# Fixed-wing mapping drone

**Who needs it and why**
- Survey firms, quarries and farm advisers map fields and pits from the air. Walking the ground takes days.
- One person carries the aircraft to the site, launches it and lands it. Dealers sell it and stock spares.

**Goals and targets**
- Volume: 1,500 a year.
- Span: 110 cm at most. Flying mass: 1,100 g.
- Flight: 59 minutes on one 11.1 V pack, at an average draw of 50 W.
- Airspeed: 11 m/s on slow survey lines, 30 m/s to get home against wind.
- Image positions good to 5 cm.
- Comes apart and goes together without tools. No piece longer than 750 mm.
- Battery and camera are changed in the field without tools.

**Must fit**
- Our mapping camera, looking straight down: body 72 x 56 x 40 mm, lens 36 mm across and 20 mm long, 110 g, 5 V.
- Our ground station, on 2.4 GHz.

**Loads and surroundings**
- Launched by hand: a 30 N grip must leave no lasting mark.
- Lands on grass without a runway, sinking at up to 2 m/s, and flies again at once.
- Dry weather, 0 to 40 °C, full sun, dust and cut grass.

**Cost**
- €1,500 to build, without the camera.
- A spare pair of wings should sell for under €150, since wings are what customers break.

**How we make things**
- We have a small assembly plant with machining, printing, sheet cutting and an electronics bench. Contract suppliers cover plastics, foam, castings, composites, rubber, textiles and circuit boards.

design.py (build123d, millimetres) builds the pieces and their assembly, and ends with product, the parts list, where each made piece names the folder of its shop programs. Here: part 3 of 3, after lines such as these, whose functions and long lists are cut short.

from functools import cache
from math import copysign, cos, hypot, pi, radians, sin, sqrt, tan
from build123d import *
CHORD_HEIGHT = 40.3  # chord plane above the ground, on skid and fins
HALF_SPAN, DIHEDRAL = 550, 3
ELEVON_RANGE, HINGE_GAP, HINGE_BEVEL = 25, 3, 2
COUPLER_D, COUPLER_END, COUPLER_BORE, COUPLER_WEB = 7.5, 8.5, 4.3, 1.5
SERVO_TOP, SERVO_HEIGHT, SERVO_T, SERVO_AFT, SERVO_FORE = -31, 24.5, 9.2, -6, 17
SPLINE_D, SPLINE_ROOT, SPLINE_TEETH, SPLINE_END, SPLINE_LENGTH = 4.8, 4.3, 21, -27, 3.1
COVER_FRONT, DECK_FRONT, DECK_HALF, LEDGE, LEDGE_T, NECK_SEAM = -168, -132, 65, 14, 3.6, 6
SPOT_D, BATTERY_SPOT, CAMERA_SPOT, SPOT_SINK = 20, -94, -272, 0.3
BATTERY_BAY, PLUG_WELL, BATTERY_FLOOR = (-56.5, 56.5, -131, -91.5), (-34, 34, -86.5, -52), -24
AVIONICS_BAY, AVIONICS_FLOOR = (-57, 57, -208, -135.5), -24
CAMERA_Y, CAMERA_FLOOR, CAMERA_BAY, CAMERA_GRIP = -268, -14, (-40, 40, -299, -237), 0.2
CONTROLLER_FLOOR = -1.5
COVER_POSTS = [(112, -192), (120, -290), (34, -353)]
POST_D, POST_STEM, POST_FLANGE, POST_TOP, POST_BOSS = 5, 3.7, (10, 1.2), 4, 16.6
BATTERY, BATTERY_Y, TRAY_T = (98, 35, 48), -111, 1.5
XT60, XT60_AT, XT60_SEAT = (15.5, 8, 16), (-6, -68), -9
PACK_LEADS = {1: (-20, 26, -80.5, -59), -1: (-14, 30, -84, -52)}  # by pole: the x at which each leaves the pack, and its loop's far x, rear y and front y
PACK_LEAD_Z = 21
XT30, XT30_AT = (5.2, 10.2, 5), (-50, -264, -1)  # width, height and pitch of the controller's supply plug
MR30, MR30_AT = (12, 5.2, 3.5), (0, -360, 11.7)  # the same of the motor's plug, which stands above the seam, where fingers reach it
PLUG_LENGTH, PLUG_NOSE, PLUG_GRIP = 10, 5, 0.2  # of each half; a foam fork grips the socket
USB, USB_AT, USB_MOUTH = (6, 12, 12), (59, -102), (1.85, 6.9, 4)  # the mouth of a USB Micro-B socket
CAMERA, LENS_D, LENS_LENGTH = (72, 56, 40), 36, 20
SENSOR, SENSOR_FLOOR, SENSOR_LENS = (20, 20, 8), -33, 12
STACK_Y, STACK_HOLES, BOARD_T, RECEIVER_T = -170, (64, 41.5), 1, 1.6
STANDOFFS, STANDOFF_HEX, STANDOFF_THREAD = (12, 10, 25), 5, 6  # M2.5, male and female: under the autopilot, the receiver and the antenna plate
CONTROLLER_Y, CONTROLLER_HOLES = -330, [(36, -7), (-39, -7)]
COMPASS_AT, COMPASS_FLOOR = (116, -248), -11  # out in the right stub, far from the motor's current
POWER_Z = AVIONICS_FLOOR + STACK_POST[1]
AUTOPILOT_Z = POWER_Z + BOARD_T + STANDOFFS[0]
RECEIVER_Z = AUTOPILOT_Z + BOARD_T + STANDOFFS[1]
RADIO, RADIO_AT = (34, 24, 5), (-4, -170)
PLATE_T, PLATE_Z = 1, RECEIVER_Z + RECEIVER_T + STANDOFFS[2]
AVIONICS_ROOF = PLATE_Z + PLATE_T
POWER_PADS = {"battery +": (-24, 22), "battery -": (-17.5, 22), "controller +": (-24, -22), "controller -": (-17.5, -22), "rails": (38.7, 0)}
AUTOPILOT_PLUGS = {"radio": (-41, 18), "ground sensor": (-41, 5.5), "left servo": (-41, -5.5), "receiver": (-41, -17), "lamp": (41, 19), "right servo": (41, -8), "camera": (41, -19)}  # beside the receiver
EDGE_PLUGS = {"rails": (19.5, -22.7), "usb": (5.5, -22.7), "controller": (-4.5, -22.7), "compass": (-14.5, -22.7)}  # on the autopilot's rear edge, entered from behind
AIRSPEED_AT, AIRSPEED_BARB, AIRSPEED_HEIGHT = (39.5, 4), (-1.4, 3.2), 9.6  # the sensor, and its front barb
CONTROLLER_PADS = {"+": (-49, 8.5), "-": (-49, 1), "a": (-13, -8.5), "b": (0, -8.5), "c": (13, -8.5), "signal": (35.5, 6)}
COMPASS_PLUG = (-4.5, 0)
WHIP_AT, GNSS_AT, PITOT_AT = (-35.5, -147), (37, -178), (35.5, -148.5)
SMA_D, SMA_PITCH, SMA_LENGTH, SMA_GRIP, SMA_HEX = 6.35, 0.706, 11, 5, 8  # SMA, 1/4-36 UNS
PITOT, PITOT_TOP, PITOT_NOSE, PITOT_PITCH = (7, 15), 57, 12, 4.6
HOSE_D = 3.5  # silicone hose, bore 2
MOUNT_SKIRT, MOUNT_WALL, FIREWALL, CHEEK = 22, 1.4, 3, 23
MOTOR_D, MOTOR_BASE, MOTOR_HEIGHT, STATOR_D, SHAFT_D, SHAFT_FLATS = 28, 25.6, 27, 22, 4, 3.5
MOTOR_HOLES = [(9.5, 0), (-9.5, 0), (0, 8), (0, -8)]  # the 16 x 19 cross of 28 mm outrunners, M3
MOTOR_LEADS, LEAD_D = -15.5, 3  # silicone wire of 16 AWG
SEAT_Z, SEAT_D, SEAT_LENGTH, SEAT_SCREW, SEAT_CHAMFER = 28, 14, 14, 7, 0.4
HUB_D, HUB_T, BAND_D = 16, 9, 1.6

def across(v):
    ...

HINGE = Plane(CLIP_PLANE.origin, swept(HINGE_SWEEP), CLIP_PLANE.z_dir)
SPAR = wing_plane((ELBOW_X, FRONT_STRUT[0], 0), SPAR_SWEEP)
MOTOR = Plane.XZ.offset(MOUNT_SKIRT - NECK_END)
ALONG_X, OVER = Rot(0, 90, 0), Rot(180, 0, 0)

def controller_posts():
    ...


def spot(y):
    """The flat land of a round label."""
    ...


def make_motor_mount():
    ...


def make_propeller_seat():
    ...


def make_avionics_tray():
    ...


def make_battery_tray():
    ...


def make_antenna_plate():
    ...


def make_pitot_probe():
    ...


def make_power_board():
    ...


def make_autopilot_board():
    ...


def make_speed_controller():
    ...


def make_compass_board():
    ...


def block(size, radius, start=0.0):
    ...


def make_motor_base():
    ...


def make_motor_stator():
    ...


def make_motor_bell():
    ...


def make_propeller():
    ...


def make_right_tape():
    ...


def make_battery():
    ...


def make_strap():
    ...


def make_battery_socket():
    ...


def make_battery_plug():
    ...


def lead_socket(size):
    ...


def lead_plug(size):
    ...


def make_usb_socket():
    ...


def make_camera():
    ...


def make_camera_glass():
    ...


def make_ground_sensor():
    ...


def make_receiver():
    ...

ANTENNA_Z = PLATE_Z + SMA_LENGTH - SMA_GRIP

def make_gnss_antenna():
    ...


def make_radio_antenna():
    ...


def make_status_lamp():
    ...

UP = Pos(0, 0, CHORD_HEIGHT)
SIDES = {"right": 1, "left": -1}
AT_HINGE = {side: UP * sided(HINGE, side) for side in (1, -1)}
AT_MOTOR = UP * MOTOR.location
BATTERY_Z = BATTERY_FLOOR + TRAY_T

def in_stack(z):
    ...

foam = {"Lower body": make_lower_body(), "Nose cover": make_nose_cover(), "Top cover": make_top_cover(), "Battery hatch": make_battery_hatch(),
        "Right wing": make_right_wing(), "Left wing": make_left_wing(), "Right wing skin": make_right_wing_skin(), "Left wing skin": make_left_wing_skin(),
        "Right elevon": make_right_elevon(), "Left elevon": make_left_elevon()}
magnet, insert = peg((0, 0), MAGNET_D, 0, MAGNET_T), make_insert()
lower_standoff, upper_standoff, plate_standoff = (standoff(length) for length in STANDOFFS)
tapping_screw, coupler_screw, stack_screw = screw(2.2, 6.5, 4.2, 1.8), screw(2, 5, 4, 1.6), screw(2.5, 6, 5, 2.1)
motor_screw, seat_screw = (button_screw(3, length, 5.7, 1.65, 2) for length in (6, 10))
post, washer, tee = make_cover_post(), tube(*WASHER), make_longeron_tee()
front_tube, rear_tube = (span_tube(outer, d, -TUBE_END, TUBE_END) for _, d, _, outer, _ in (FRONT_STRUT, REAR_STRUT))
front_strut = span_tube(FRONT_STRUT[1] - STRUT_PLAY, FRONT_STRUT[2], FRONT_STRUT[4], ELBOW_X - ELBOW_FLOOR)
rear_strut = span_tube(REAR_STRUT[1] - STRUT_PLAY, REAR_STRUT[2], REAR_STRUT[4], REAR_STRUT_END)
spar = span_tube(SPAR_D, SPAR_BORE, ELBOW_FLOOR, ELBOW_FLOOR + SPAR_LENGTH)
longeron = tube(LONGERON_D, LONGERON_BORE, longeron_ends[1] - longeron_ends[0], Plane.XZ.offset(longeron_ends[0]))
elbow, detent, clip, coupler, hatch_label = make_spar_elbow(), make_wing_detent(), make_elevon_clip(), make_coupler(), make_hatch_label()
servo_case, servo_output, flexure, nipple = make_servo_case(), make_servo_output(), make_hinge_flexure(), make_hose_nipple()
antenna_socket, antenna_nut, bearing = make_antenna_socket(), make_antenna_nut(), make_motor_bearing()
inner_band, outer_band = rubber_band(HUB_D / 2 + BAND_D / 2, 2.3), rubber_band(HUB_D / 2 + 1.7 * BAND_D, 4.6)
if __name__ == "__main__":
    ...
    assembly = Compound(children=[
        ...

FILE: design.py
        *[AT_HINGE[side] * coupler for side in (1, -1)],  # Elevon coupler
        *[AT_HINGE[side] * Pos(SPLINE_END + COUPLER_WEB, 0, 0) * ALONG_X * coupler_screw for side in (1, -1)],  # Coupler screw

        AT_MOTOR * make_motor_mount(),  # Motor mount-1
        AT_MOTOR * make_motor_base(),  # Motor base-1
        AT_MOTOR * make_motor_stator(),  # Motor stator-1
        *[AT_MOTOR * Pos(0, 0, z) * bearing for z in (0, MOTOR_HEIGHT - 7)],  # Motor bearing
        AT_MOTOR * make_motor_bell(),  # Motor bell-1
        *[AT_MOTOR * Pos(*at, -FIREWALL) * OVER * motor_screw for at in MOTOR_HOLES],  # Motor screw
        AT_MOTOR * Pos(0, 0, SEAT_Z) * make_propeller_seat(),  # Propeller seat-1
        *[AT_MOTOR * Pos(0, side * (SHAFT_FLATS / 2 + 10), SEAT_Z + SEAT_SCREW) * Rot(-90 * side, 0, 0) * seat_screw for side in (1, -1)],  # Seat screw
        AT_MOTOR * Pos(0, 0, SEAT_Z + SEAT_LENGTH + HUB_T / 2) * make_propeller(),  # Propeller-1
        AT_MOTOR * Pos(0, 0, SEAT_Z) * inner_band,  # Inner rubber band-1
        AT_MOTOR * Pos(0, 0, SEAT_Z) * outer_band,  # Outer rubber band-1

        UP * Pos(0, BATTERY_Y, BATTERY_FLOOR) * make_battery_tray(),  # Battery tray-1
        UP * Pos(0, BATTERY_Y, BATTERY_Z) * make_battery(),  # Battery-1
        UP * Pos(0, BATTERY_Y, BATTERY_FLOOR) * make_strap(),  # Battery strap-1
        UP * Pos(*XT60_AT, XT60_SEAT) * make_battery_socket(),  # Battery socket-1
        UP * Pos(*XT60_AT, XT60_SEAT) * make_battery_plug(),  # Battery plug-1
        UP * Pos(*USB_AT, LEDGE - USB[2]) * make_usb_socket(),  # USB socket-1
        UP * Pos(0, CAMERA_Y, CAMERA_FLOOR) * make_camera(),  # Camera-1
        UP * Pos(0, CAMERA_Y, CAMERA_FLOOR) * make_camera_glass(),  # Camera glass-1
        UP * Pos(0, STACK_Y, SENSOR_FLOOR) * make_ground_sensor(),  # Ground sensor-1
        UP * Pos(0, STACK_Y, AVIONICS_FLOOR) * make_avionics_tray(),  # Avionics tray-1
        *[place * insert for place in in_stack(POWER_Z)],  # Insert
        UP * Pos(0, STACK_Y, POWER_Z) * make_power_board(),  # Power board-1
        UP * Pos(0, STACK_Y, AUTOPILOT_Z) * make_autopilot_board(),  # Autopilot board-1
        UP * Pos(0, STACK_Y, RECEIVER_Z) * make_receiver(),  # Satellite receiver-1
        *[place * lower_standoff for place in in_stack(POWER_Z + BOARD_T)],  # Lower standoff
        *[place * upper_standoff for place in in_stack(AUTOPILOT_Z + BOARD_T)],  # Upper standoff
        *[place * plate_standoff for place in in_stack(RECEIVER_Z + RECEIVER_T)[1::2]],  # Plate standoff
        *[place * stack_screw for place in in_stack(RECEIVER_Z + RECEIVER_T)[::2] + in_stack(AVIONICS_ROOF)[1::2]],  # Stack screw
        UP * Pos(0, CONTROLLER_Y, CONTROLLER_FLOOR) * make_speed_controller(),  # Speed controller-1
        *[UP * Pos(*at, CONTROLLER_FLOOR - POST_STEM) * OVER * post for at in controller_posts()],  # Cover post
        *[UP * Pos(*at, CONTROLLER_FLOOR + BOARD_T) * tapping_screw for at in controller_posts()],  # Controller screw
        UP * Pos(*XT30_AT) * lead_socket(XT30),  # Controller socket-1
        UP * Pos(*XT30_AT) * lead_plug(XT30),  # Controller plug-1
        UP * Pos(*MR30_AT) * lead_socket(MR30),  # Motor socket-1
        UP * Pos(*MR30_AT) * lead_plug(MR30),  # Motor plug-1
        UP * Pos(*COMPASS_AT, COMPASS_FLOOR) * make_compass_board(),  # Compass board-1

        UP * Pos(0, 0, PLATE_Z) * make_antenna_plate(),  # Antenna plate-1
        UP * Pos(*RADIO_AT, PLATE_Z - RADIO[2]) * block(RADIO, 1),  # Radio modem-1
        *[UP * Pos(*at, PLATE_Z) * antenna_socket for at in (GNSS_AT, WHIP_AT)],  # Antenna socket
        *[UP * Pos(*at, AVIONICS_ROOF) * antenna_nut for at in (GNSS_AT, WHIP_AT)],  # Antenna nut
        UP * Pos(*GNSS_AT, ANTENNA_Z) * make_gnss_antenna(),  # Satellite antenna-1
        UP * Pos(*WHIP_AT, ANTENNA_Z) * make_radio_antenna(),  # Radio antenna-1
        UP * Pos(*PITOT_AT, AVIONICS_ROOF) * make_pitot_probe(),  # Pitot probe-1
        UP * Pos(*PITOT_AT, AVIONICS_ROOF - 1) * make_status_lamp(),  # Status lamp-1
        *[UP * Pos(PITOT_AT[0], PITOT_AT[1] + k * PITOT_PITCH, AVIONICS_ROOF) * nipple for k in (1, -1)],  # Hose nipple
    ])

    def copies(name, *numbers):
        return [f"{name}-{n}" for n in numbers]

    def lifted(p):
        return [round(v, 3) for v in Vector(p) + Vector(0, 0, CHORD_HEIGHT)]

    def way(v, side=1):
        return list(v if side > 0 else across(v))

    def put(*names, start=(0, 0, 1), travel=100):
        return {"put": list(names), "from": list(start), "travel": travel}

    def made(name, material, finish, **more):
        return {name: {"folder": name.lower().replace(" ", "_"), "material": material, "finish": finish, **more}}

    def bought(name, what, material, finish, grams, **more):
        return {name: {"bought": what, "material": material, "finish": finish, "grams": grams, **more}}

    def thread(male, d, pitch, start, end):
        return {"male": male, "d": d, "pitch": pitch, "from": list(start), "to": list(end)}

    def cable(d, finish, *corners):
        """Straight from corner to corner, and round each with a radius of three diameters."""
        p = [Vector(v) for v in corners]
        legs = [(b - a).normalized() for a, b in zip(p, p[1:])]
        through = [(p[0], legs[0])]
        for corner, a, b in zip(p[1:], legs, legs[1:]):
            reach = 3 * d * tan(radians(a.get_angle(b) / 2))
            through += [(corner - a * reach, a), (corner + b * reach, b)]
        return {"d": d, "finish": finish, "through": [["airframe", lifted(at), [round(v, 3) for v in heading]] for at, heading in (*through, (p[-1], legs[-1]))]}

    def upright(at, centre, start, end):
        """A lead's first leg: from a pad or socket on a board straight up."""
        return [(centre[0] + at[0], centre[1] + at[1], z) for z in (start, end)]

    def on_plug(pole, *heights):
        return [(XT60_AT[0] + pole * 3.6, XT60_AT[1], XT60_SEAT + z) for z in heights]

    def pack_lead(colour, pole):
        """From the pack in one loop round its plug, which is the slack for pulling that out."""
        x, far, rear, front = PACK_LEADS[pole]
        loop = [(x, BATTERY_Y + BATTERY[1] / 2), (x, rear), (far, rear), (far, front)]
        return cable(LEAD_D, colour, *((*at, PACK_LEAD_Z) for at in loop), *on_plug(pole, XT60[2] + 19.2, XT60[2] + 8))

    def on_pin(at, dx, dz, *lengths):
        return [(at[0] + dx, at[1] + y, at[2] + dz) for y in lengths]

    def on_power(name):
        return upright(POWER_PADS[name], (0, STACK_Y), POWER_Z + BOARD_T, POWER_Z + BOARD_T + 3 * LEAD_D + 0.4)

    def on_autopilot(name, height):
        return upright(AUTOPILOT_PLUGS[name], (0, STACK_Y), AUTOPILOT_Z + BOARD_T + 3, height)

    def on_edge(name, y):
        return [(EDGE_PLUGS[name][0], at, AUTOPILOT_Z + BOARD_T + 2) for at in (STACK_Y + EDGE_PLUGS[name][1], y)]

    def on_controller(name, height):
        return upright(CONTROLLER_PADS[name], (0, CONTROLLER_Y), CONTROLLER_FLOOR + BOARD_T, height)

    def servo_lead(name, side):
        tail = [HINGE.from_local_coords((s, (SERVO_AFT + SERVO_FORE) / 2, 0)) for s in (-98, SERVO_TOP - SERVO_HEIGHT)]
        run = [(52, -196, 14), (52, -309, 14), (62, -317, 9), *tail]
        lead = [*on_autopilot(name, 9), *((side * x, y, z) for x, y, z in map(tuple, run))]
        return [cable(1, colour, *((x + side * k * 0.8, y + k * 0.8 * (abs(x) > 55), z) for x, y, z in lead)) for k, colour in ((-1.3, "brown plastic"), (0, "red plastic"), (1.3, "orange plastic"))]

    def hose(k, slope):
        """From the probe's front (1) or rear (-1) nipple in one S down onto the sensor's barb."""
        start, end = AVIONICS_ROOF - 3, AUTOPILOT_Z + BOARD_T + AIRSPEED_HEIGHT - 3
        middle = (start + end) / 2 - 0.3 - 1.2 * k
        return cable(HOSE_D, "clear", *upright((0, k * PITOT_PITCH), PITOT_AT, start, middle + slope),
                     *upright([a + k * b for a, b in zip(AIRSPEED_AT, AIRSPEED_BARB)], (0, STACK_Y), middle - slope, end))

    def phase_leads(colour, pad, k):
        """From the controller up to the socket, and from the plug in one fold down to the motor."""
        x, y, z = (k * MR30[2], *MR30_AT[1:])
        foot, low = upright(CONTROLLER_PADS[pad], (0, CONTROLLER_Y), CONTROLLER_FLOOR + BOARD_T, z)[0], k * (LEAD_D + 0.1)
        return [cable(LEAD_D, colour, foot, (x, foot[1], z), (x, y + PLUG_LENGTH, z)),
                cable(LEAD_D, colour, *on_pin(MR30_AT, x, 0, -PLUG_LENGTH, -26), (low, -375.3, -13.5), (low, -403, -13.5), *((low, MOTOR.origin.Y + d, MOTOR_LEADS) for d in (11, FIREWALL + 1)))]

    FOAM, BLACK, YELLOW, CARBON = "#3b3d3b matt plastic", "#242526 plastic", "#f2cf2e plastic", "#1b1b1d plastic"
    MOTOR_NAME = "brushless outrunner motor 2216, 920 KV, shaft 4, 11.1 V 20 A 220 W"
    SERVO_NAME = "digital wing servo 23 x 9.2 x 24.5, metal gears, 6 V, 0.34 N m"
    XT30_NAME, MR30_NAME = "XT30 connector pair, keyed, 30 A peak", "MR30 three-pole connector pair, keyed, 30 A peak"
    CAMERA_NAME = "mapping camera, 20 megapixels, 1 inch sensor, 10.6 mm lens, 5 V 4 W"
    BAND_NAME = "rubber propeller band of 2.2 cord, stretched to twice its length"
    SMA_NAME = "SMA bulkhead socket with nut, on a 50 ohm lead"
    SMA_INSIDE = [thread(False, SMA_D, SMA_PITCH, (0, 0, 0), (0, 0, SMA_GRIP))]

    def carbon(name, what, shape):
        return bought(name, what, "carbon fibre in epoxy", CARBON, round(shape.volume * 1.55e-3, 1))

    def nylon_standoff(name, length, shape):
        return bought(name, f"male-female hexagon standoff M2.5 x {length} + 6, 5 across flats, nylon", "PA6", "white plastic", round(shape.volume * 1.14e-3, 2),
                      threads=[thread(True, 2.5, 0.45, (0, 0, 0), (0, 0, -STANDOFF_THREAD)), thread(False, 2.5, 0.45, (0, 0, length), (0, 0, length - STANDOFF_THREAD))])

    def wing_joins(name, n, side):
        wing, skin, elevon, cradle, rib = (f"{name.title()} {part}-1" for part in ("wing", "wing skin", "elevon", "servo cradle", "rib"))
        return [*([f"{part}-{n}", half, "glue"] for part in ("Front strut", "Rear strut", "Wing spar", "Wing detent", "Hinge flexure") for half in (wing, skin)), [skin, wing, "glue"],
                [f"Front strut-{n}", f"Spar elbow-{n}", "glue"], [f"Wing spar-{n}", f"Spar elbow-{n}", "glue"],
                [f"Wing detent-{n}", rib, "snap"], [f"{name.title()} edge tape-1", wing, "glue"],
                [elevon, f"Elevon clip-{n}", "overmould"], [f"Hinge flexure-{n}", elevon, "glue"],
                [f"Elevon clip-{n}", f"Elevon coupler-{n}", "clamp"], [cradle, "Lower body-1", "glue"],
                *([rib, part, "glue"] for part in ("Front cross tube-1", "Rear cross tube-1", "Lower body-1", "Nose cover-1"))]

    def servo_steps(name, n, side):
        out, up = way(HINGE.x_dir, side), way(HINGE.z_dir, side)
        return [{"group": f"{name} servo", "steps": [put(f"{name.title()} servo cradle-1"), put(f"Servo case-{n}", f"Servo output-{n}", start=up, travel=30),
                                                      put(*copies("Servo screw", 2 * n - 1, 2 * n), start=out, travel=40)]}, put(f"@{name} servo", start=up)]

    def wing_steps(name, n, side):
        out, down, span = way(HINGE.x_dir, side), way(-HINGE.z_dir, side), (side, 0, 0)
        return [put(f"{name.title()} rib-1", start=span, travel=40), put(f"Elevon coupler-{n}", start=out, travel=60), put(f"Coupler screw-{n}", start=out, travel=60),
                {"group": f"{name} spar", "steps": [put(f"Spar elbow-{n}"), put(f"Front strut-{n}", start=(-side, 0, 0), travel=30), put(f"Wing spar-{n}", start=way(SPAR.x_dir, side), travel=30)]},
                {"group": f"{name} elevon", "steps": [put(f"Elevon clip-{n}"), put(f"{name.title()} elevon-1"), put(f"Hinge flexure-{n}", start=way(HINGE.y_dir, side), travel=20)]},
                {"group": f"{name} wing", "steps": [
                    put(f"{name.title()} wing-1"), put(f"@{name} spar", f"Rear strut-{n}", f"Wing detent-{n}", start=DOWN, travel=50),
                    put(f"@{name} elevon", start=down, travel=40), put(f"{name.title()} wing skin-1", start=DOWN, travel=80), put(f"{name.title()} edge tape-1", start=(0, 1, 0), travel=30)]},
                put(f"@{name} wing", start=span, travel=90)]

    WINGS = [(name, n, side) for n, (name, side) in enumerate(SIDES.items(), 1)]
    POSTS, POST_WASHERS, POST_SCREWS = (copies(name, *range(1, 2 * len(COVER_POSTS) + 1)) for name in ("Cover post", "Cover washer", "Cover screw"))
    CONTROLLER_POSTS = copies("Cover post", len(POSTS) + 1, len(POSTS) + 2)
    LONGERONS, TEES = copies("Longeron", 1, 2), copies("Longeron tee", 1, 2)
    FORE, AFT, DOWN = (0, 1, 0), (0, -1, 0), (0, 0, -1)

    product = {
        "name": "Flying-wing mapping drone, 110 cm span",
        "yearly": 1500,
        "balances": True,
        "pieces": {
            **{k: v for name in foam for k, v in made(name, "foam", FOAM).items()},
            **made("Camera hatch", "ASA", "#333535 plastic"),
            **made("Belly skid", "ASA", BLACK),
            **made("Right rib", "PA6", YELLOW), **made("Left rib", "PA6", YELLOW), **made("Hinge flexure", "PET", BLACK, flexible=True),
            **made("Spar elbow", "PA6-GF30", BLACK), **made("Longeron tee", "PA6-GF30", BLACK), **made("Wing detent", "PA6", "white plastic"),
            **made("Cover post", "ABS", BLACK), **made("Elevon clip", "PA6", BLACK, flexible=True), **made("Elevon coupler", "acetal (POM)", "#c9cbc8 plastic"),
            **made("Right servo cradle", "ASA", BLACK), **made("Left servo cradle", "ASA", BLACK),
            **made("Motor mount", "PA6-GF30", BLACK),
            **made("Propeller seat", "aluminium 6061-T6", "anodised aluminium", threads=[thread(False, 3, 0.5, (0, s * SEAT_D / 2, SEAT_SCREW), (0, s * SHAFT_D / 2, SEAT_SCREW)) for s in (1, -1)]),
            **made("Battery tray", "plywood", "plywood"), **made("Avionics tray", "ABS", BLACK), **made("Antenna plate", "aluminium 5052-H32", "aluminium"),
            **made("Pitot probe", "PC", "#dcdce6 plastic"),
            **made("Power board", "FR4", "green"), **made("Autopilot board", "FR4", "green"), **made("Speed controller", "FR4", "green"), **made("Compass board", "FR4", "green"),
            **made("Deck label", "PET", YELLOW), **made("Hatch label", "PET", YELLOW), **made("Neck label", "PET", YELLOW),
            **carbon("Front cross tube", "roll-wrapped carbon tube 9 x 8", front_tube), **carbon("Rear cross tube", "roll-wrapped carbon tube 7 x 6", rear_tube),
            **carbon("Front strut", "roll-wrapped carbon tube 8 x 7, ground", front_strut), **carbon("Rear strut", "roll-wrapped carbon tube 6 x 5, ground", rear_strut),
            **carbon("Wing spar", "roll-wrapped carbon tube 6 x 5", spar), **carbon("Longeron", "roll-wrapped carbon tube 5 x 4", longeron),
            **{k: v for name in SIDES for k, v in bought(f"{name.title()} edge tape", "self-adhesive leading-edge tape, 0.2 thick", "polyurethane film", "#141216 gloss paint", round(make_right_tape().volume * 1.2e-3, 1), flexible=True).items()},
            **bought("Cover washer", "plastic washer M2.5, 2.7 x 8 x 0.8, wide, nylon", "PA6", BLACK, 0.04),
            **bought("Servo case", SERVO_NAME, "aluminium and PA6", "#30343c plastic", 12.7),
            **bought("Servo output", SERVO_NAME, "steel", "steel", 0.8, threads=[thread(False, 2, 0.4, (SPLINE_END, 0, 0), (SPLINE_END - 5, 0, 0))]),
            **bought("Motor base", MOTOR_NAME, "aluminium 7075", "black anodised", 8, threads=[thread(False, 3, 0.5, (*at, 0), (*at, 3.8)) for at in MOTOR_HOLES]),
            **bought("Motor stator", MOTOR_NAME, "copper on silicon steel", "copper", 30), **bought("Motor bearing", MOTOR_NAME, "bearing steel", "steel", 0.6),
            **bought("Motor bell", MOTOR_NAME, "aluminium and steel", "#3a3436 anodised", 27),
            **bought("Propeller", "slim two-blade electric propeller 10 x 8 inch, balanced, bore 4, hexagon socket 7", "PA6-GF30", "#6d7072 plastic", 9.2),
            **bought("Inner rubber band", BAND_NAME, "rubber", "black rubber", 0.3), **bought("Outer rubber band", BAND_NAME, "rubber", "black rubber", 0.3),
            **bought("Battery", "lithium-polymer battery pack 3S, 11.1 V, 4900 mAh, with protection and thermistor", "lithium polymer", "#2b2f36 plastic", 335),
            **bought("Battery strap", "hook-and-loop strap 20 x 2", "fabric", "black fabric", 2),
            **bought("Battery socket", "XT60 connector pair, 30 A", "PA6", "yellow plastic", 3.5), **bought("Battery plug", "XT60 connector pair, 30 A", "PA6", "yellow plastic", 3.5),
            **bought("Controller socket", XT30_NAME, "PA6", "yellow plastic", 1), **bought("Controller plug", XT30_NAME, "PA6", "yellow plastic", 1),
            **bought("Motor socket", MR30_NAME, "PA6", "yellow plastic", 1.3), **bought("Motor plug", MR30_NAME, "PA6", "yellow plastic", 1.3),
            **bought("Hose nipple", "barbed hose nipple for 2 mm hose, plain shank 3.2", "PA6", "white plastic", 0.1),
            **bought("Camera", CAMERA_NAME, "PC-ABS", "#1e1f21 plastic", 107), **bought("Camera glass", CAMERA_NAME, "glass", "clear", 3),
            **bought("USB socket", "USB Micro-B socket on a lead with a four-pin plug", "PVC", BLACK, 1.5),
            **bought("Ground sensor", "optical-flow ground sensor module, 5 V 0.2 W", "PC", BLACK, 4),
            **bought("Satellite receiver", "dual-frequency RTK satellite receiver module 70 x 47.5, 5 V 1 W", "FR4", "steel", 24),
            **bought("Radio modem", "2.4 GHz radio modem module, 5 V 1 W", "FR4", "steel", 6),
            **bought("Antenna socket", SMA_NAME, "brass", "gold", 2.8, threads=[thread(True, SMA_D, SMA_PITCH, (0, 0, 0), (0, 0, SMA_LENGTH))]),
            **bought("Antenna nut", "SMA nut 1/4-36", "brass", "gold", 0.4, threads=[thread(False, SMA_D, SMA_PITCH, (0, 0, 0), (0, 0, 1.8))]),
            **bought("Satellite antenna", "helical L1/L2 satellite antenna, SMA", "PC", "#1d1e20 plastic", 18, threads=SMA_INSIDE),
            **bought("Radio antenna", "2.4 GHz stub antenna, SMA", "TPU", "#1d1e20 plastic", 4, threads=SMA_INSIDE),
            **nylon_standoff("Lower standoff", STANDOFFS[0], lower_standoff), **nylon_standoff("Upper standoff", STANDOFFS[1], upper_standoff), **nylon_standoff("Plate standoff", STANDOFFS[2], plate_standoff),
            "Status lamp": {"bought": "LED 3"}, "Magnet": {"bought": "MAGNET 5x2"}, "Insert": {"bought": "INSERT M2.5x5"},
            "Cover screw": {"bought": "TAPPING 2.2x6.5"}, "Controller screw": {"bought": "TAPPING 2.2x6.5"},
            "Servo screw": {"bought": "TAPPING 2.2x6.5"}, "Coupler screw": {"bought": "ISO7045 M2x5"}, "Stack screw": {"bought": "ISO7045 M2.5x6"},
            "Motor screw": {"bought": "ISO7380 M3x6"}, "Seat screw": {"bought": "ISO7380 M3x10"},  # both with thread locker, like the coupler's
        },
        "bodies": {
            "airframe": ["Lower body-1"],
            "battery hatch": ["Battery hatch-1", "Hatch label-1", *copies("Magnet", 5, 6, 7, 8)],
            "camera hatch": ["Camera hatch-1", "Hatch label-2", *copies("Magnet", 13, 14, 15, 16)],
            "propeller": ["Motor bell-1", "Propeller seat-1", "Seat screw-1", "Seat screw-2", "Propeller-1", "Inner rubber band-1", "Outer rubber band-1"],
            **{f"{name} elevon": [f"{name.title()} elevon-1", *(f"{part}-{n}" for part in ("Elevon clip", "Elevon coupler", "Coupler screw", "Servo output"))] for name, n, _ in WINGS},
        },
        "joins": [
            *([part, "Lower body-1", "glue"] for part in ("Nose cover-1", "Belly skid-1", "Front cross tube-1", "Rear cross tube-1", "Battery tray-1", "Avionics tray-1", "Battery socket-1",
                                                          "Ground sensor-1", "Compass board-1", "Motor mount-1", *CONTROLLER_POSTS)),
            *([part, "Nose cover-1", "glue"] for part in ("USB socket-1", *copies("Magnet", 1, 2, 3, 4))),
            *([part, "Top cover-1", "glue"] for part in ("Deck label-1", *POSTS, *copies("Magnet", 9, 10, 11, 12))),
            *([part, "Battery hatch-1", "glue"] for part in ("Hatch label-1", *copies("Magnet", 5, 6, 7, 8))),
            *([part, "Camera hatch-1", "glue"] for part in ("Hatch label-2", *copies("Magnet", 13, 14, 15, 16))),
            *([part, "Avionics tray-1", "press"] for part in copies("Insert", 1, 2, 3, 4)),
            *(join for tube_copy, tee_copy in zip(LONGERONS, TEES)
              for join in ([tee_copy, "Rear cross tube-1", "glue"], *([tube_copy, part, "glue"] for part in (tee_copy, "Lower body-1", "Motor mount-1")))),
            ["Radio modem-1", "Antenna plate-1", "glue"], ["Pitot probe-1", "Antenna plate-1", "glue"], *([part, "Pitot probe-1", "glue"] for part in ("Status lamp-1", *copies("Hose nipple", 1, 2))),
            ["Neck label-1", "Motor mount-1", "glue"], ["Camera glass-1", "Camera-1", "glue"],
            ["Camera-1", "Lower body-1", "press"],  # pushed by hand into a tight foam pocket
            *(["Lower body-1", part, "clamp"] for part in ("Controller socket-1", "Motor socket-1")),  # between the soft jaws of a foam fork
            ["Battery strap-1", "Battery-1", "tie"], ["Battery strap-1", "Battery tray-1", "tie"],  # closed by its hooks and loops
            *([band, part, "tie"] for band in ("Inner rubber band-1", "Outer rubber band-1") for part in ("Seat screw-1", "Seat screw-2")),
            ["Inner rubber band-1", "Propeller-1", "tie"],  # both bands are hooked on the screws and stretched over the hub
            *(join for wing in WINGS for join in wing_joins(*wing)),
        ],
        "joints": [
            {"name": "propeller", "type": "hinge", "on": "airframe", "moves": "propeller", "at": lifted(MOTOR.origin), "axis": [0, 1, 0]},
            # A positive angle lowers the trailing edge, on both sides.
            *({"name": f"{name} elevon", "type": "hinge", "on": "airframe", "moves": f"{name} elevon", "at": lifted(way(HINGE.origin, side)),
               "axis": way(HINGE.x_dir * side, side), "range": [-ELEVON_RANGE, ELEVON_RANGE], "flexes": f"Hinge flexure-{n}"} for name, n, side in WINGS),
            *({"name": name, "type": "slide", "on": "airframe", "moves": name, "at": lifted(spot(y).origin), "axis": [0, 0, 1], "range": [0, 40], "loose": True,
               "holds_by": copies("Magnet", k + 4, k)} for name, y, k in (("battery hatch", BATTERY_SPOT, 1), ("camera hatch", CAMERA_SPOT, 9))),  # one of four pairs of magnets
        ],
        "drives": [
            {"joint": "propeller", "by": ["Motor stator-1", "Motor bell-1"], "rated": 0.18, "peak": 0.2, "speed": 54000, "brake": False},
            *({"joint": f"{name} elevon", "by": [f"Servo case-{n}", f"Servo output-{n}"], "rated": 0.11, "peak": 0.34, "speed": 285, "brake": False} for name, n, _ in WINGS),
        ],
        "tools": [{"on": "Camera-1", "at": lifted((0, CAMERA_Y, CAMERA_FLOOR - LENS_LENGTH)), "payload_kg": 0.11}],
        # Supply: the 11.1 V battery feeds the power board through its XT60 plug; pulling that plug is the only stop.
        # 11.1 V, 20 A: 30 A fuse and shunt -> XT30 plug -> speed controller -> MR30 plug -> motor. The controller limits current and heat, and stops when its signal fails.
        # The three converters below share a 4 A fuse, which branches off ahead of the motor's.
        # 6 V, 2 A: power board -> rail cable -> autopilot -> both servos, each on a three-wire lead; their potentiometers are inside them.
        # 5 V, 1 A, payload: power board -> rail cable -> autopilot -> camera, with trigger and shutter signals.
        # 5 V, 1 A, logic: power board -> rail cable -> autopilot -> receiver, radio and ground sensor, each on a serial lead.
        # 3.3 V, 0.3 A: on the autopilot, for its controller, inertial sensor, barometer and airspeed sensor, the compass in the right stub and the lamp in the probe.
        "cables": [
            pack_lead("red rubber", 1), pack_lead("black rubber", -1),
            cable(LEAD_D, "red rubber", *on_plug(1, 0, -12.6), (-22, -68, -21.6), (-41, -67.3, -8.6), (-59.6, -67.3, -6.6), (-59.6, -140.6, -6.6), (-38, -140.6, -6.6), *on_power("battery +")[::-1]),
            cable(LEAD_D, "black rubber", *on_plug(-1, 0, -9.3), (-22, -68, -18.3), (-38, -70.7, -6.6), (-56.2, -70.7, -6.6), (-56.2, -137.2, -6.6), (-28, -137.2, -6.6), *on_power("battery -")[::-1]),
            cable(LEAD_D, "red rubber", *on_power("controller +"), (-35, -199, -6.6), (-52, -203, 7), (-52, -231, 7), *on_pin(XT30_AT, 0, XT30[2] / 2, 19, PLUG_LENGTH)),
            cable(LEAD_D, "black rubber", *on_power("controller -"), (-28, -201, -6.6), (-47.5, -208, 7), (-47.5, -226, 7), (-46.5, -237, -2), *on_pin(XT30_AT, 0, -XT30[2] / 2, 16, PLUG_LENGTH)),
            cable(LEAD_D, "red rubber", *on_pin(XT30_AT, 0, XT30[2] / 2, -PLUG_LENGTH, -15), (-47.5, -294, 9), *on_controller("+", 9)[::-1]),
            cable(LEAD_D, "black rubber", *on_pin(XT30_AT, 0, -XT30[2] / 2, -PLUG_LENGTH, -19), (-52.5, -298, 9), (-52.5, -318, 9), *on_controller("-", 9)[::-1]),
            *phase_leads("red rubber", "a", -1), *phase_leads("yellow rubber", "b", 0), *phase_leads("black rubber", "c", 1),
            *servo_lead("right servo", 1), *servo_lead("left servo", -1),
            cable(1.6, "white plastic", *on_edge("controller", -204), (-4.5, -213, 7), (-4.5, -232, 7), (47.5, -232, 7), (47.5, -312, 7), *on_controller("signal", 8)[::-1]),
            cable(1.4, "grey plastic", *on_edge("compass", -204), (-14.5, -213, 7), (-14.5, -226, 7), (-14.5, -234, 3), (90, -234, 3), *upright(COMPASS_PLUG, COMPASS_AT, 3, COMPASS_FLOOR + BOARD_T + 3)),
            cable(2, "black plastic", *on_autopilot("camera", 11), (24, -205, 15), (24, -231, 15), (24, -239.5, 32), (24, CAMERA_Y + 16, 32), (24, CAMERA_Y + 16, CAMERA_FLOOR + CAMERA[2] - 1)),
            cable(2, "grey plastic", *((x, STACK_Y, POWER_Z + BOARD_T + 2) for x in (POWER_PADS["rails"][0], 50.5)), (49, -204.5, -10), *on_edge("rails", -204.5)[::-1]),
            cable(2, "black plastic", (*USB_AT, LEDGE - USB[2]), (*USB_AT, -5), (54, -136, -5), (53.5, -209, -5), *on_edge("usb", -209)[::-1]),
            cable(1.4, "grey plastic", (0, STACK_Y, SENSOR_FLOOR + SENSOR[2]), (0, STACK_Y, -20), (-20, -164.5, -20), (-50, -164.5, -20), (-50, -164.5, 9), *on_autopilot("ground sensor", 9)[::-1]),
            cable(1.4, "grey plastic", *on_autopilot("receiver", 18), *upright((-30.5, 0), (0, STACK_Y), 18, RECEIVER_Z + RECEIVER_T + 4)),
            cable(1.2, "black plastic", (*WHIP_AT, PLATE_Z - 5), (*WHIP_AT, PLATE_Z - 11), (-31, -165, PLATE_Z - 2.5), (RADIO_AT[0] - RADIO[0] / 2, -165, PLATE_Z - 2.5)),
            # The five short lines to the antenna plate are connected in the open, before the cover goes on
            cable(1.4, "grey plastic", *on_autopilot("radio", 14), (-41, -177, PLATE_Z - 2.5), (RADIO_AT[0] - RADIO[0] / 2, -177, PLATE_Z - 2.5)),
            cable(1.2, "black plastic", (*GNSS_AT, PLATE_Z - 5), (*GNSS_AT, 24), (17, GNSS_AT[1], 24), (17, GNSS_AT[1], 16), *upright((29, -8), (0, STACK_Y), 16, RECEIVER_Z + RECEIVER_T + 3)),
            cable(1.2, "red plastic", (*PITOT_AT, AVIONICS_ROOF - 5), (*PITOT_AT, 25.5), (48, PITOT_AT[1], 24), (48, -151, 15), *on_autopilot("lamp", 8)[::-1]),
            hose(1, 1.1), hose(-1, 2),
        ],
        # With both antennas and the six cover screws off, the top cover comes away bare, and lays boards, hoses, plugs, servos and the motor's screws open.
        # Every power lead is soldered on the bench: both sockets to the power board, and plug and socket to the speed controller.
        "order": [
            put("Lower body-1"), put("Belly skid-1", start=DOWN, travel=30),
            {"group": "battery tray", "steps": [put("Battery tray-1"), {"put": ["Battery strap-1"], "in_place": "wound"}]},  # the strap is laid round the tray, and left open
            {"group": "rear tube", "steps": [put("Rear cross tube-1"), put(TEES[0], start=(1, 0, 0), travel=150), put(TEES[1], start=(-1, 0, 0), travel=150)]},  # the tees are glued once the longerons have lined them up
            put("Ground sensor-1", "@battery tray", "Compass board-1", "Front cross tube-1", "@rear tube", *CONTROLLER_POSTS), put(*LONGERONS, start=AFT, travel=120),
            {"group": "motor", "steps": [put("Motor mount-1"), put("Motor base-1", "Motor stator-1", "Motor bearing-1", "Motor bearing-2", "Motor bell-1", start=AFT, travel=50),
                                         put(*copies("Motor screw", 1, 2, 3, 4), start=FORE, travel=40), put("Neck label-1", start=AFT, travel=70)]},
            put("@motor", start=AFT, travel=40),
            {"group": "avionics", "steps": [put("Avionics tray-1"), put(*copies("Insert", 1, 2, 3, 4), travel=20), put("Power board-1"), put(*copies("Lower standoff", 1, 2, 3, 4)), put("Autopilot board-1"),
                                            put(*copies("Upper standoff", 1, 2, 3, 4)), put("Satellite receiver-1"), put(*copies("Plate standoff", 1, 2), *copies("Stack screw", 1, 2))]},
            put("@avionics", "Battery socket-1", "Controller socket-1"),
            put("Speed controller-1", "Motor socket-1"), put(*copies("Controller screw", 1, 2), travel=30), put("Controller plug-1", start=AFT, travel=8),
            {"put": ["Motor plug-1"], "path": [[0, -6, 0], [0, 0, 15]]},
            {"group": "nose", "steps": [put("Nose cover-1"), put(*copies("Magnet", 1, 2, 3, 4), "USB socket-1", travel=40)]}, put("@nose"),
            *(step for wing in WINGS for step in servo_steps(*wing)),
            {"group": "probe", "steps": [put("Pitot probe-1"), put("Status lamp-1", *copies("Hose nipple", 1, 2), start=DOWN, travel=20)]},
            {"group": "antenna plate", "steps": [put("Antenna plate-1"), put("Antenna socket-1", "Antenna socket-2", "Radio modem-1", start=DOWN, travel=30),
                                                 put("Antenna nut-1", "Antenna nut-2", "@probe", travel=30)]},
            put("@antenna plate", travel=20), put(*copies("Stack screw", 3, 4), travel=30),
            {"group": "top cover", "steps": [put("Top cover-1"), put(*POSTS, start=DOWN, travel=60), put(*copies("Magnet", 9, 10, 11, 12), "Deck label-1", travel=40)]},
            put("@top cover"), put(*POST_WASHERS, start=DOWN, travel=30), put(*POST_SCREWS, start=DOWN, travel=30),
            *(step for wing in WINGS for step in wing_steps(*wing)),
            {"group": "camera hatch", "steps": [put("Camera hatch-1"), put(*copies("Magnet", 13, 14, 15, 16), start=DOWN, travel=20), put("Hatch label-2", travel=20)]},
            put("Camera-1", "Camera glass-1"), put("@camera hatch", travel=40),
            put("Battery-1"), put("Battery plug-1"),
            {"group": "battery hatch", "steps": [put("Battery hatch-1"), put(*copies("Magnet", 5, 6, 7, 8), start=DOWN, travel=20), put("Hatch label-1", travel=20)]},
            put("@battery hatch", travel=50), put("Satellite antenna-1", "Radio antenna-1", travel=30),
            put("Propeller seat-1", start=AFT, travel=30), put("Seat screw-1", travel=30), put("Seat screw-2", start=DOWN, travel=20), put("Propeller-1", start=AFT, travel=30),
            {"put": ["Inner rubber band-1"], "in_place": "wound"}, {"put": ["Outer rubber band-1"], "in_place": "wound"},
        ],
        "show": [
            {"move": {"propeller": 720}, "seconds": 0.8},
            {"move": {"propeller": 2160, "right elevon": -22, "left elevon": -22}, "seconds": 1, "steady": True},
            {"move": {"propeller": 3600, "right elevon": -22, "left elevon": 22}, "seconds": 1, "steady": True},
            {"move": {"propeller": 5040, "right elevon": 22, "left elevon": -22}, "seconds": 1, "steady": True},
            {"move": {"propeller": 6120, "right elevon": 15, "left elevon": 15}, "seconds": 1, "steady": True},
            {"move": {"propeller": 5040, "right elevon": -18, "left elevon": -18}, "seconds": 1},
            {"move": {"right elevon": 0, "left elevon": 0}, "seconds": 0.5},
        ],
        "spec": {"grams": 1100, "size": [2 * HALF_SPAN, 653, None], "volts": 11.1, "watts": 50, "run_hours": 0.98},
    }
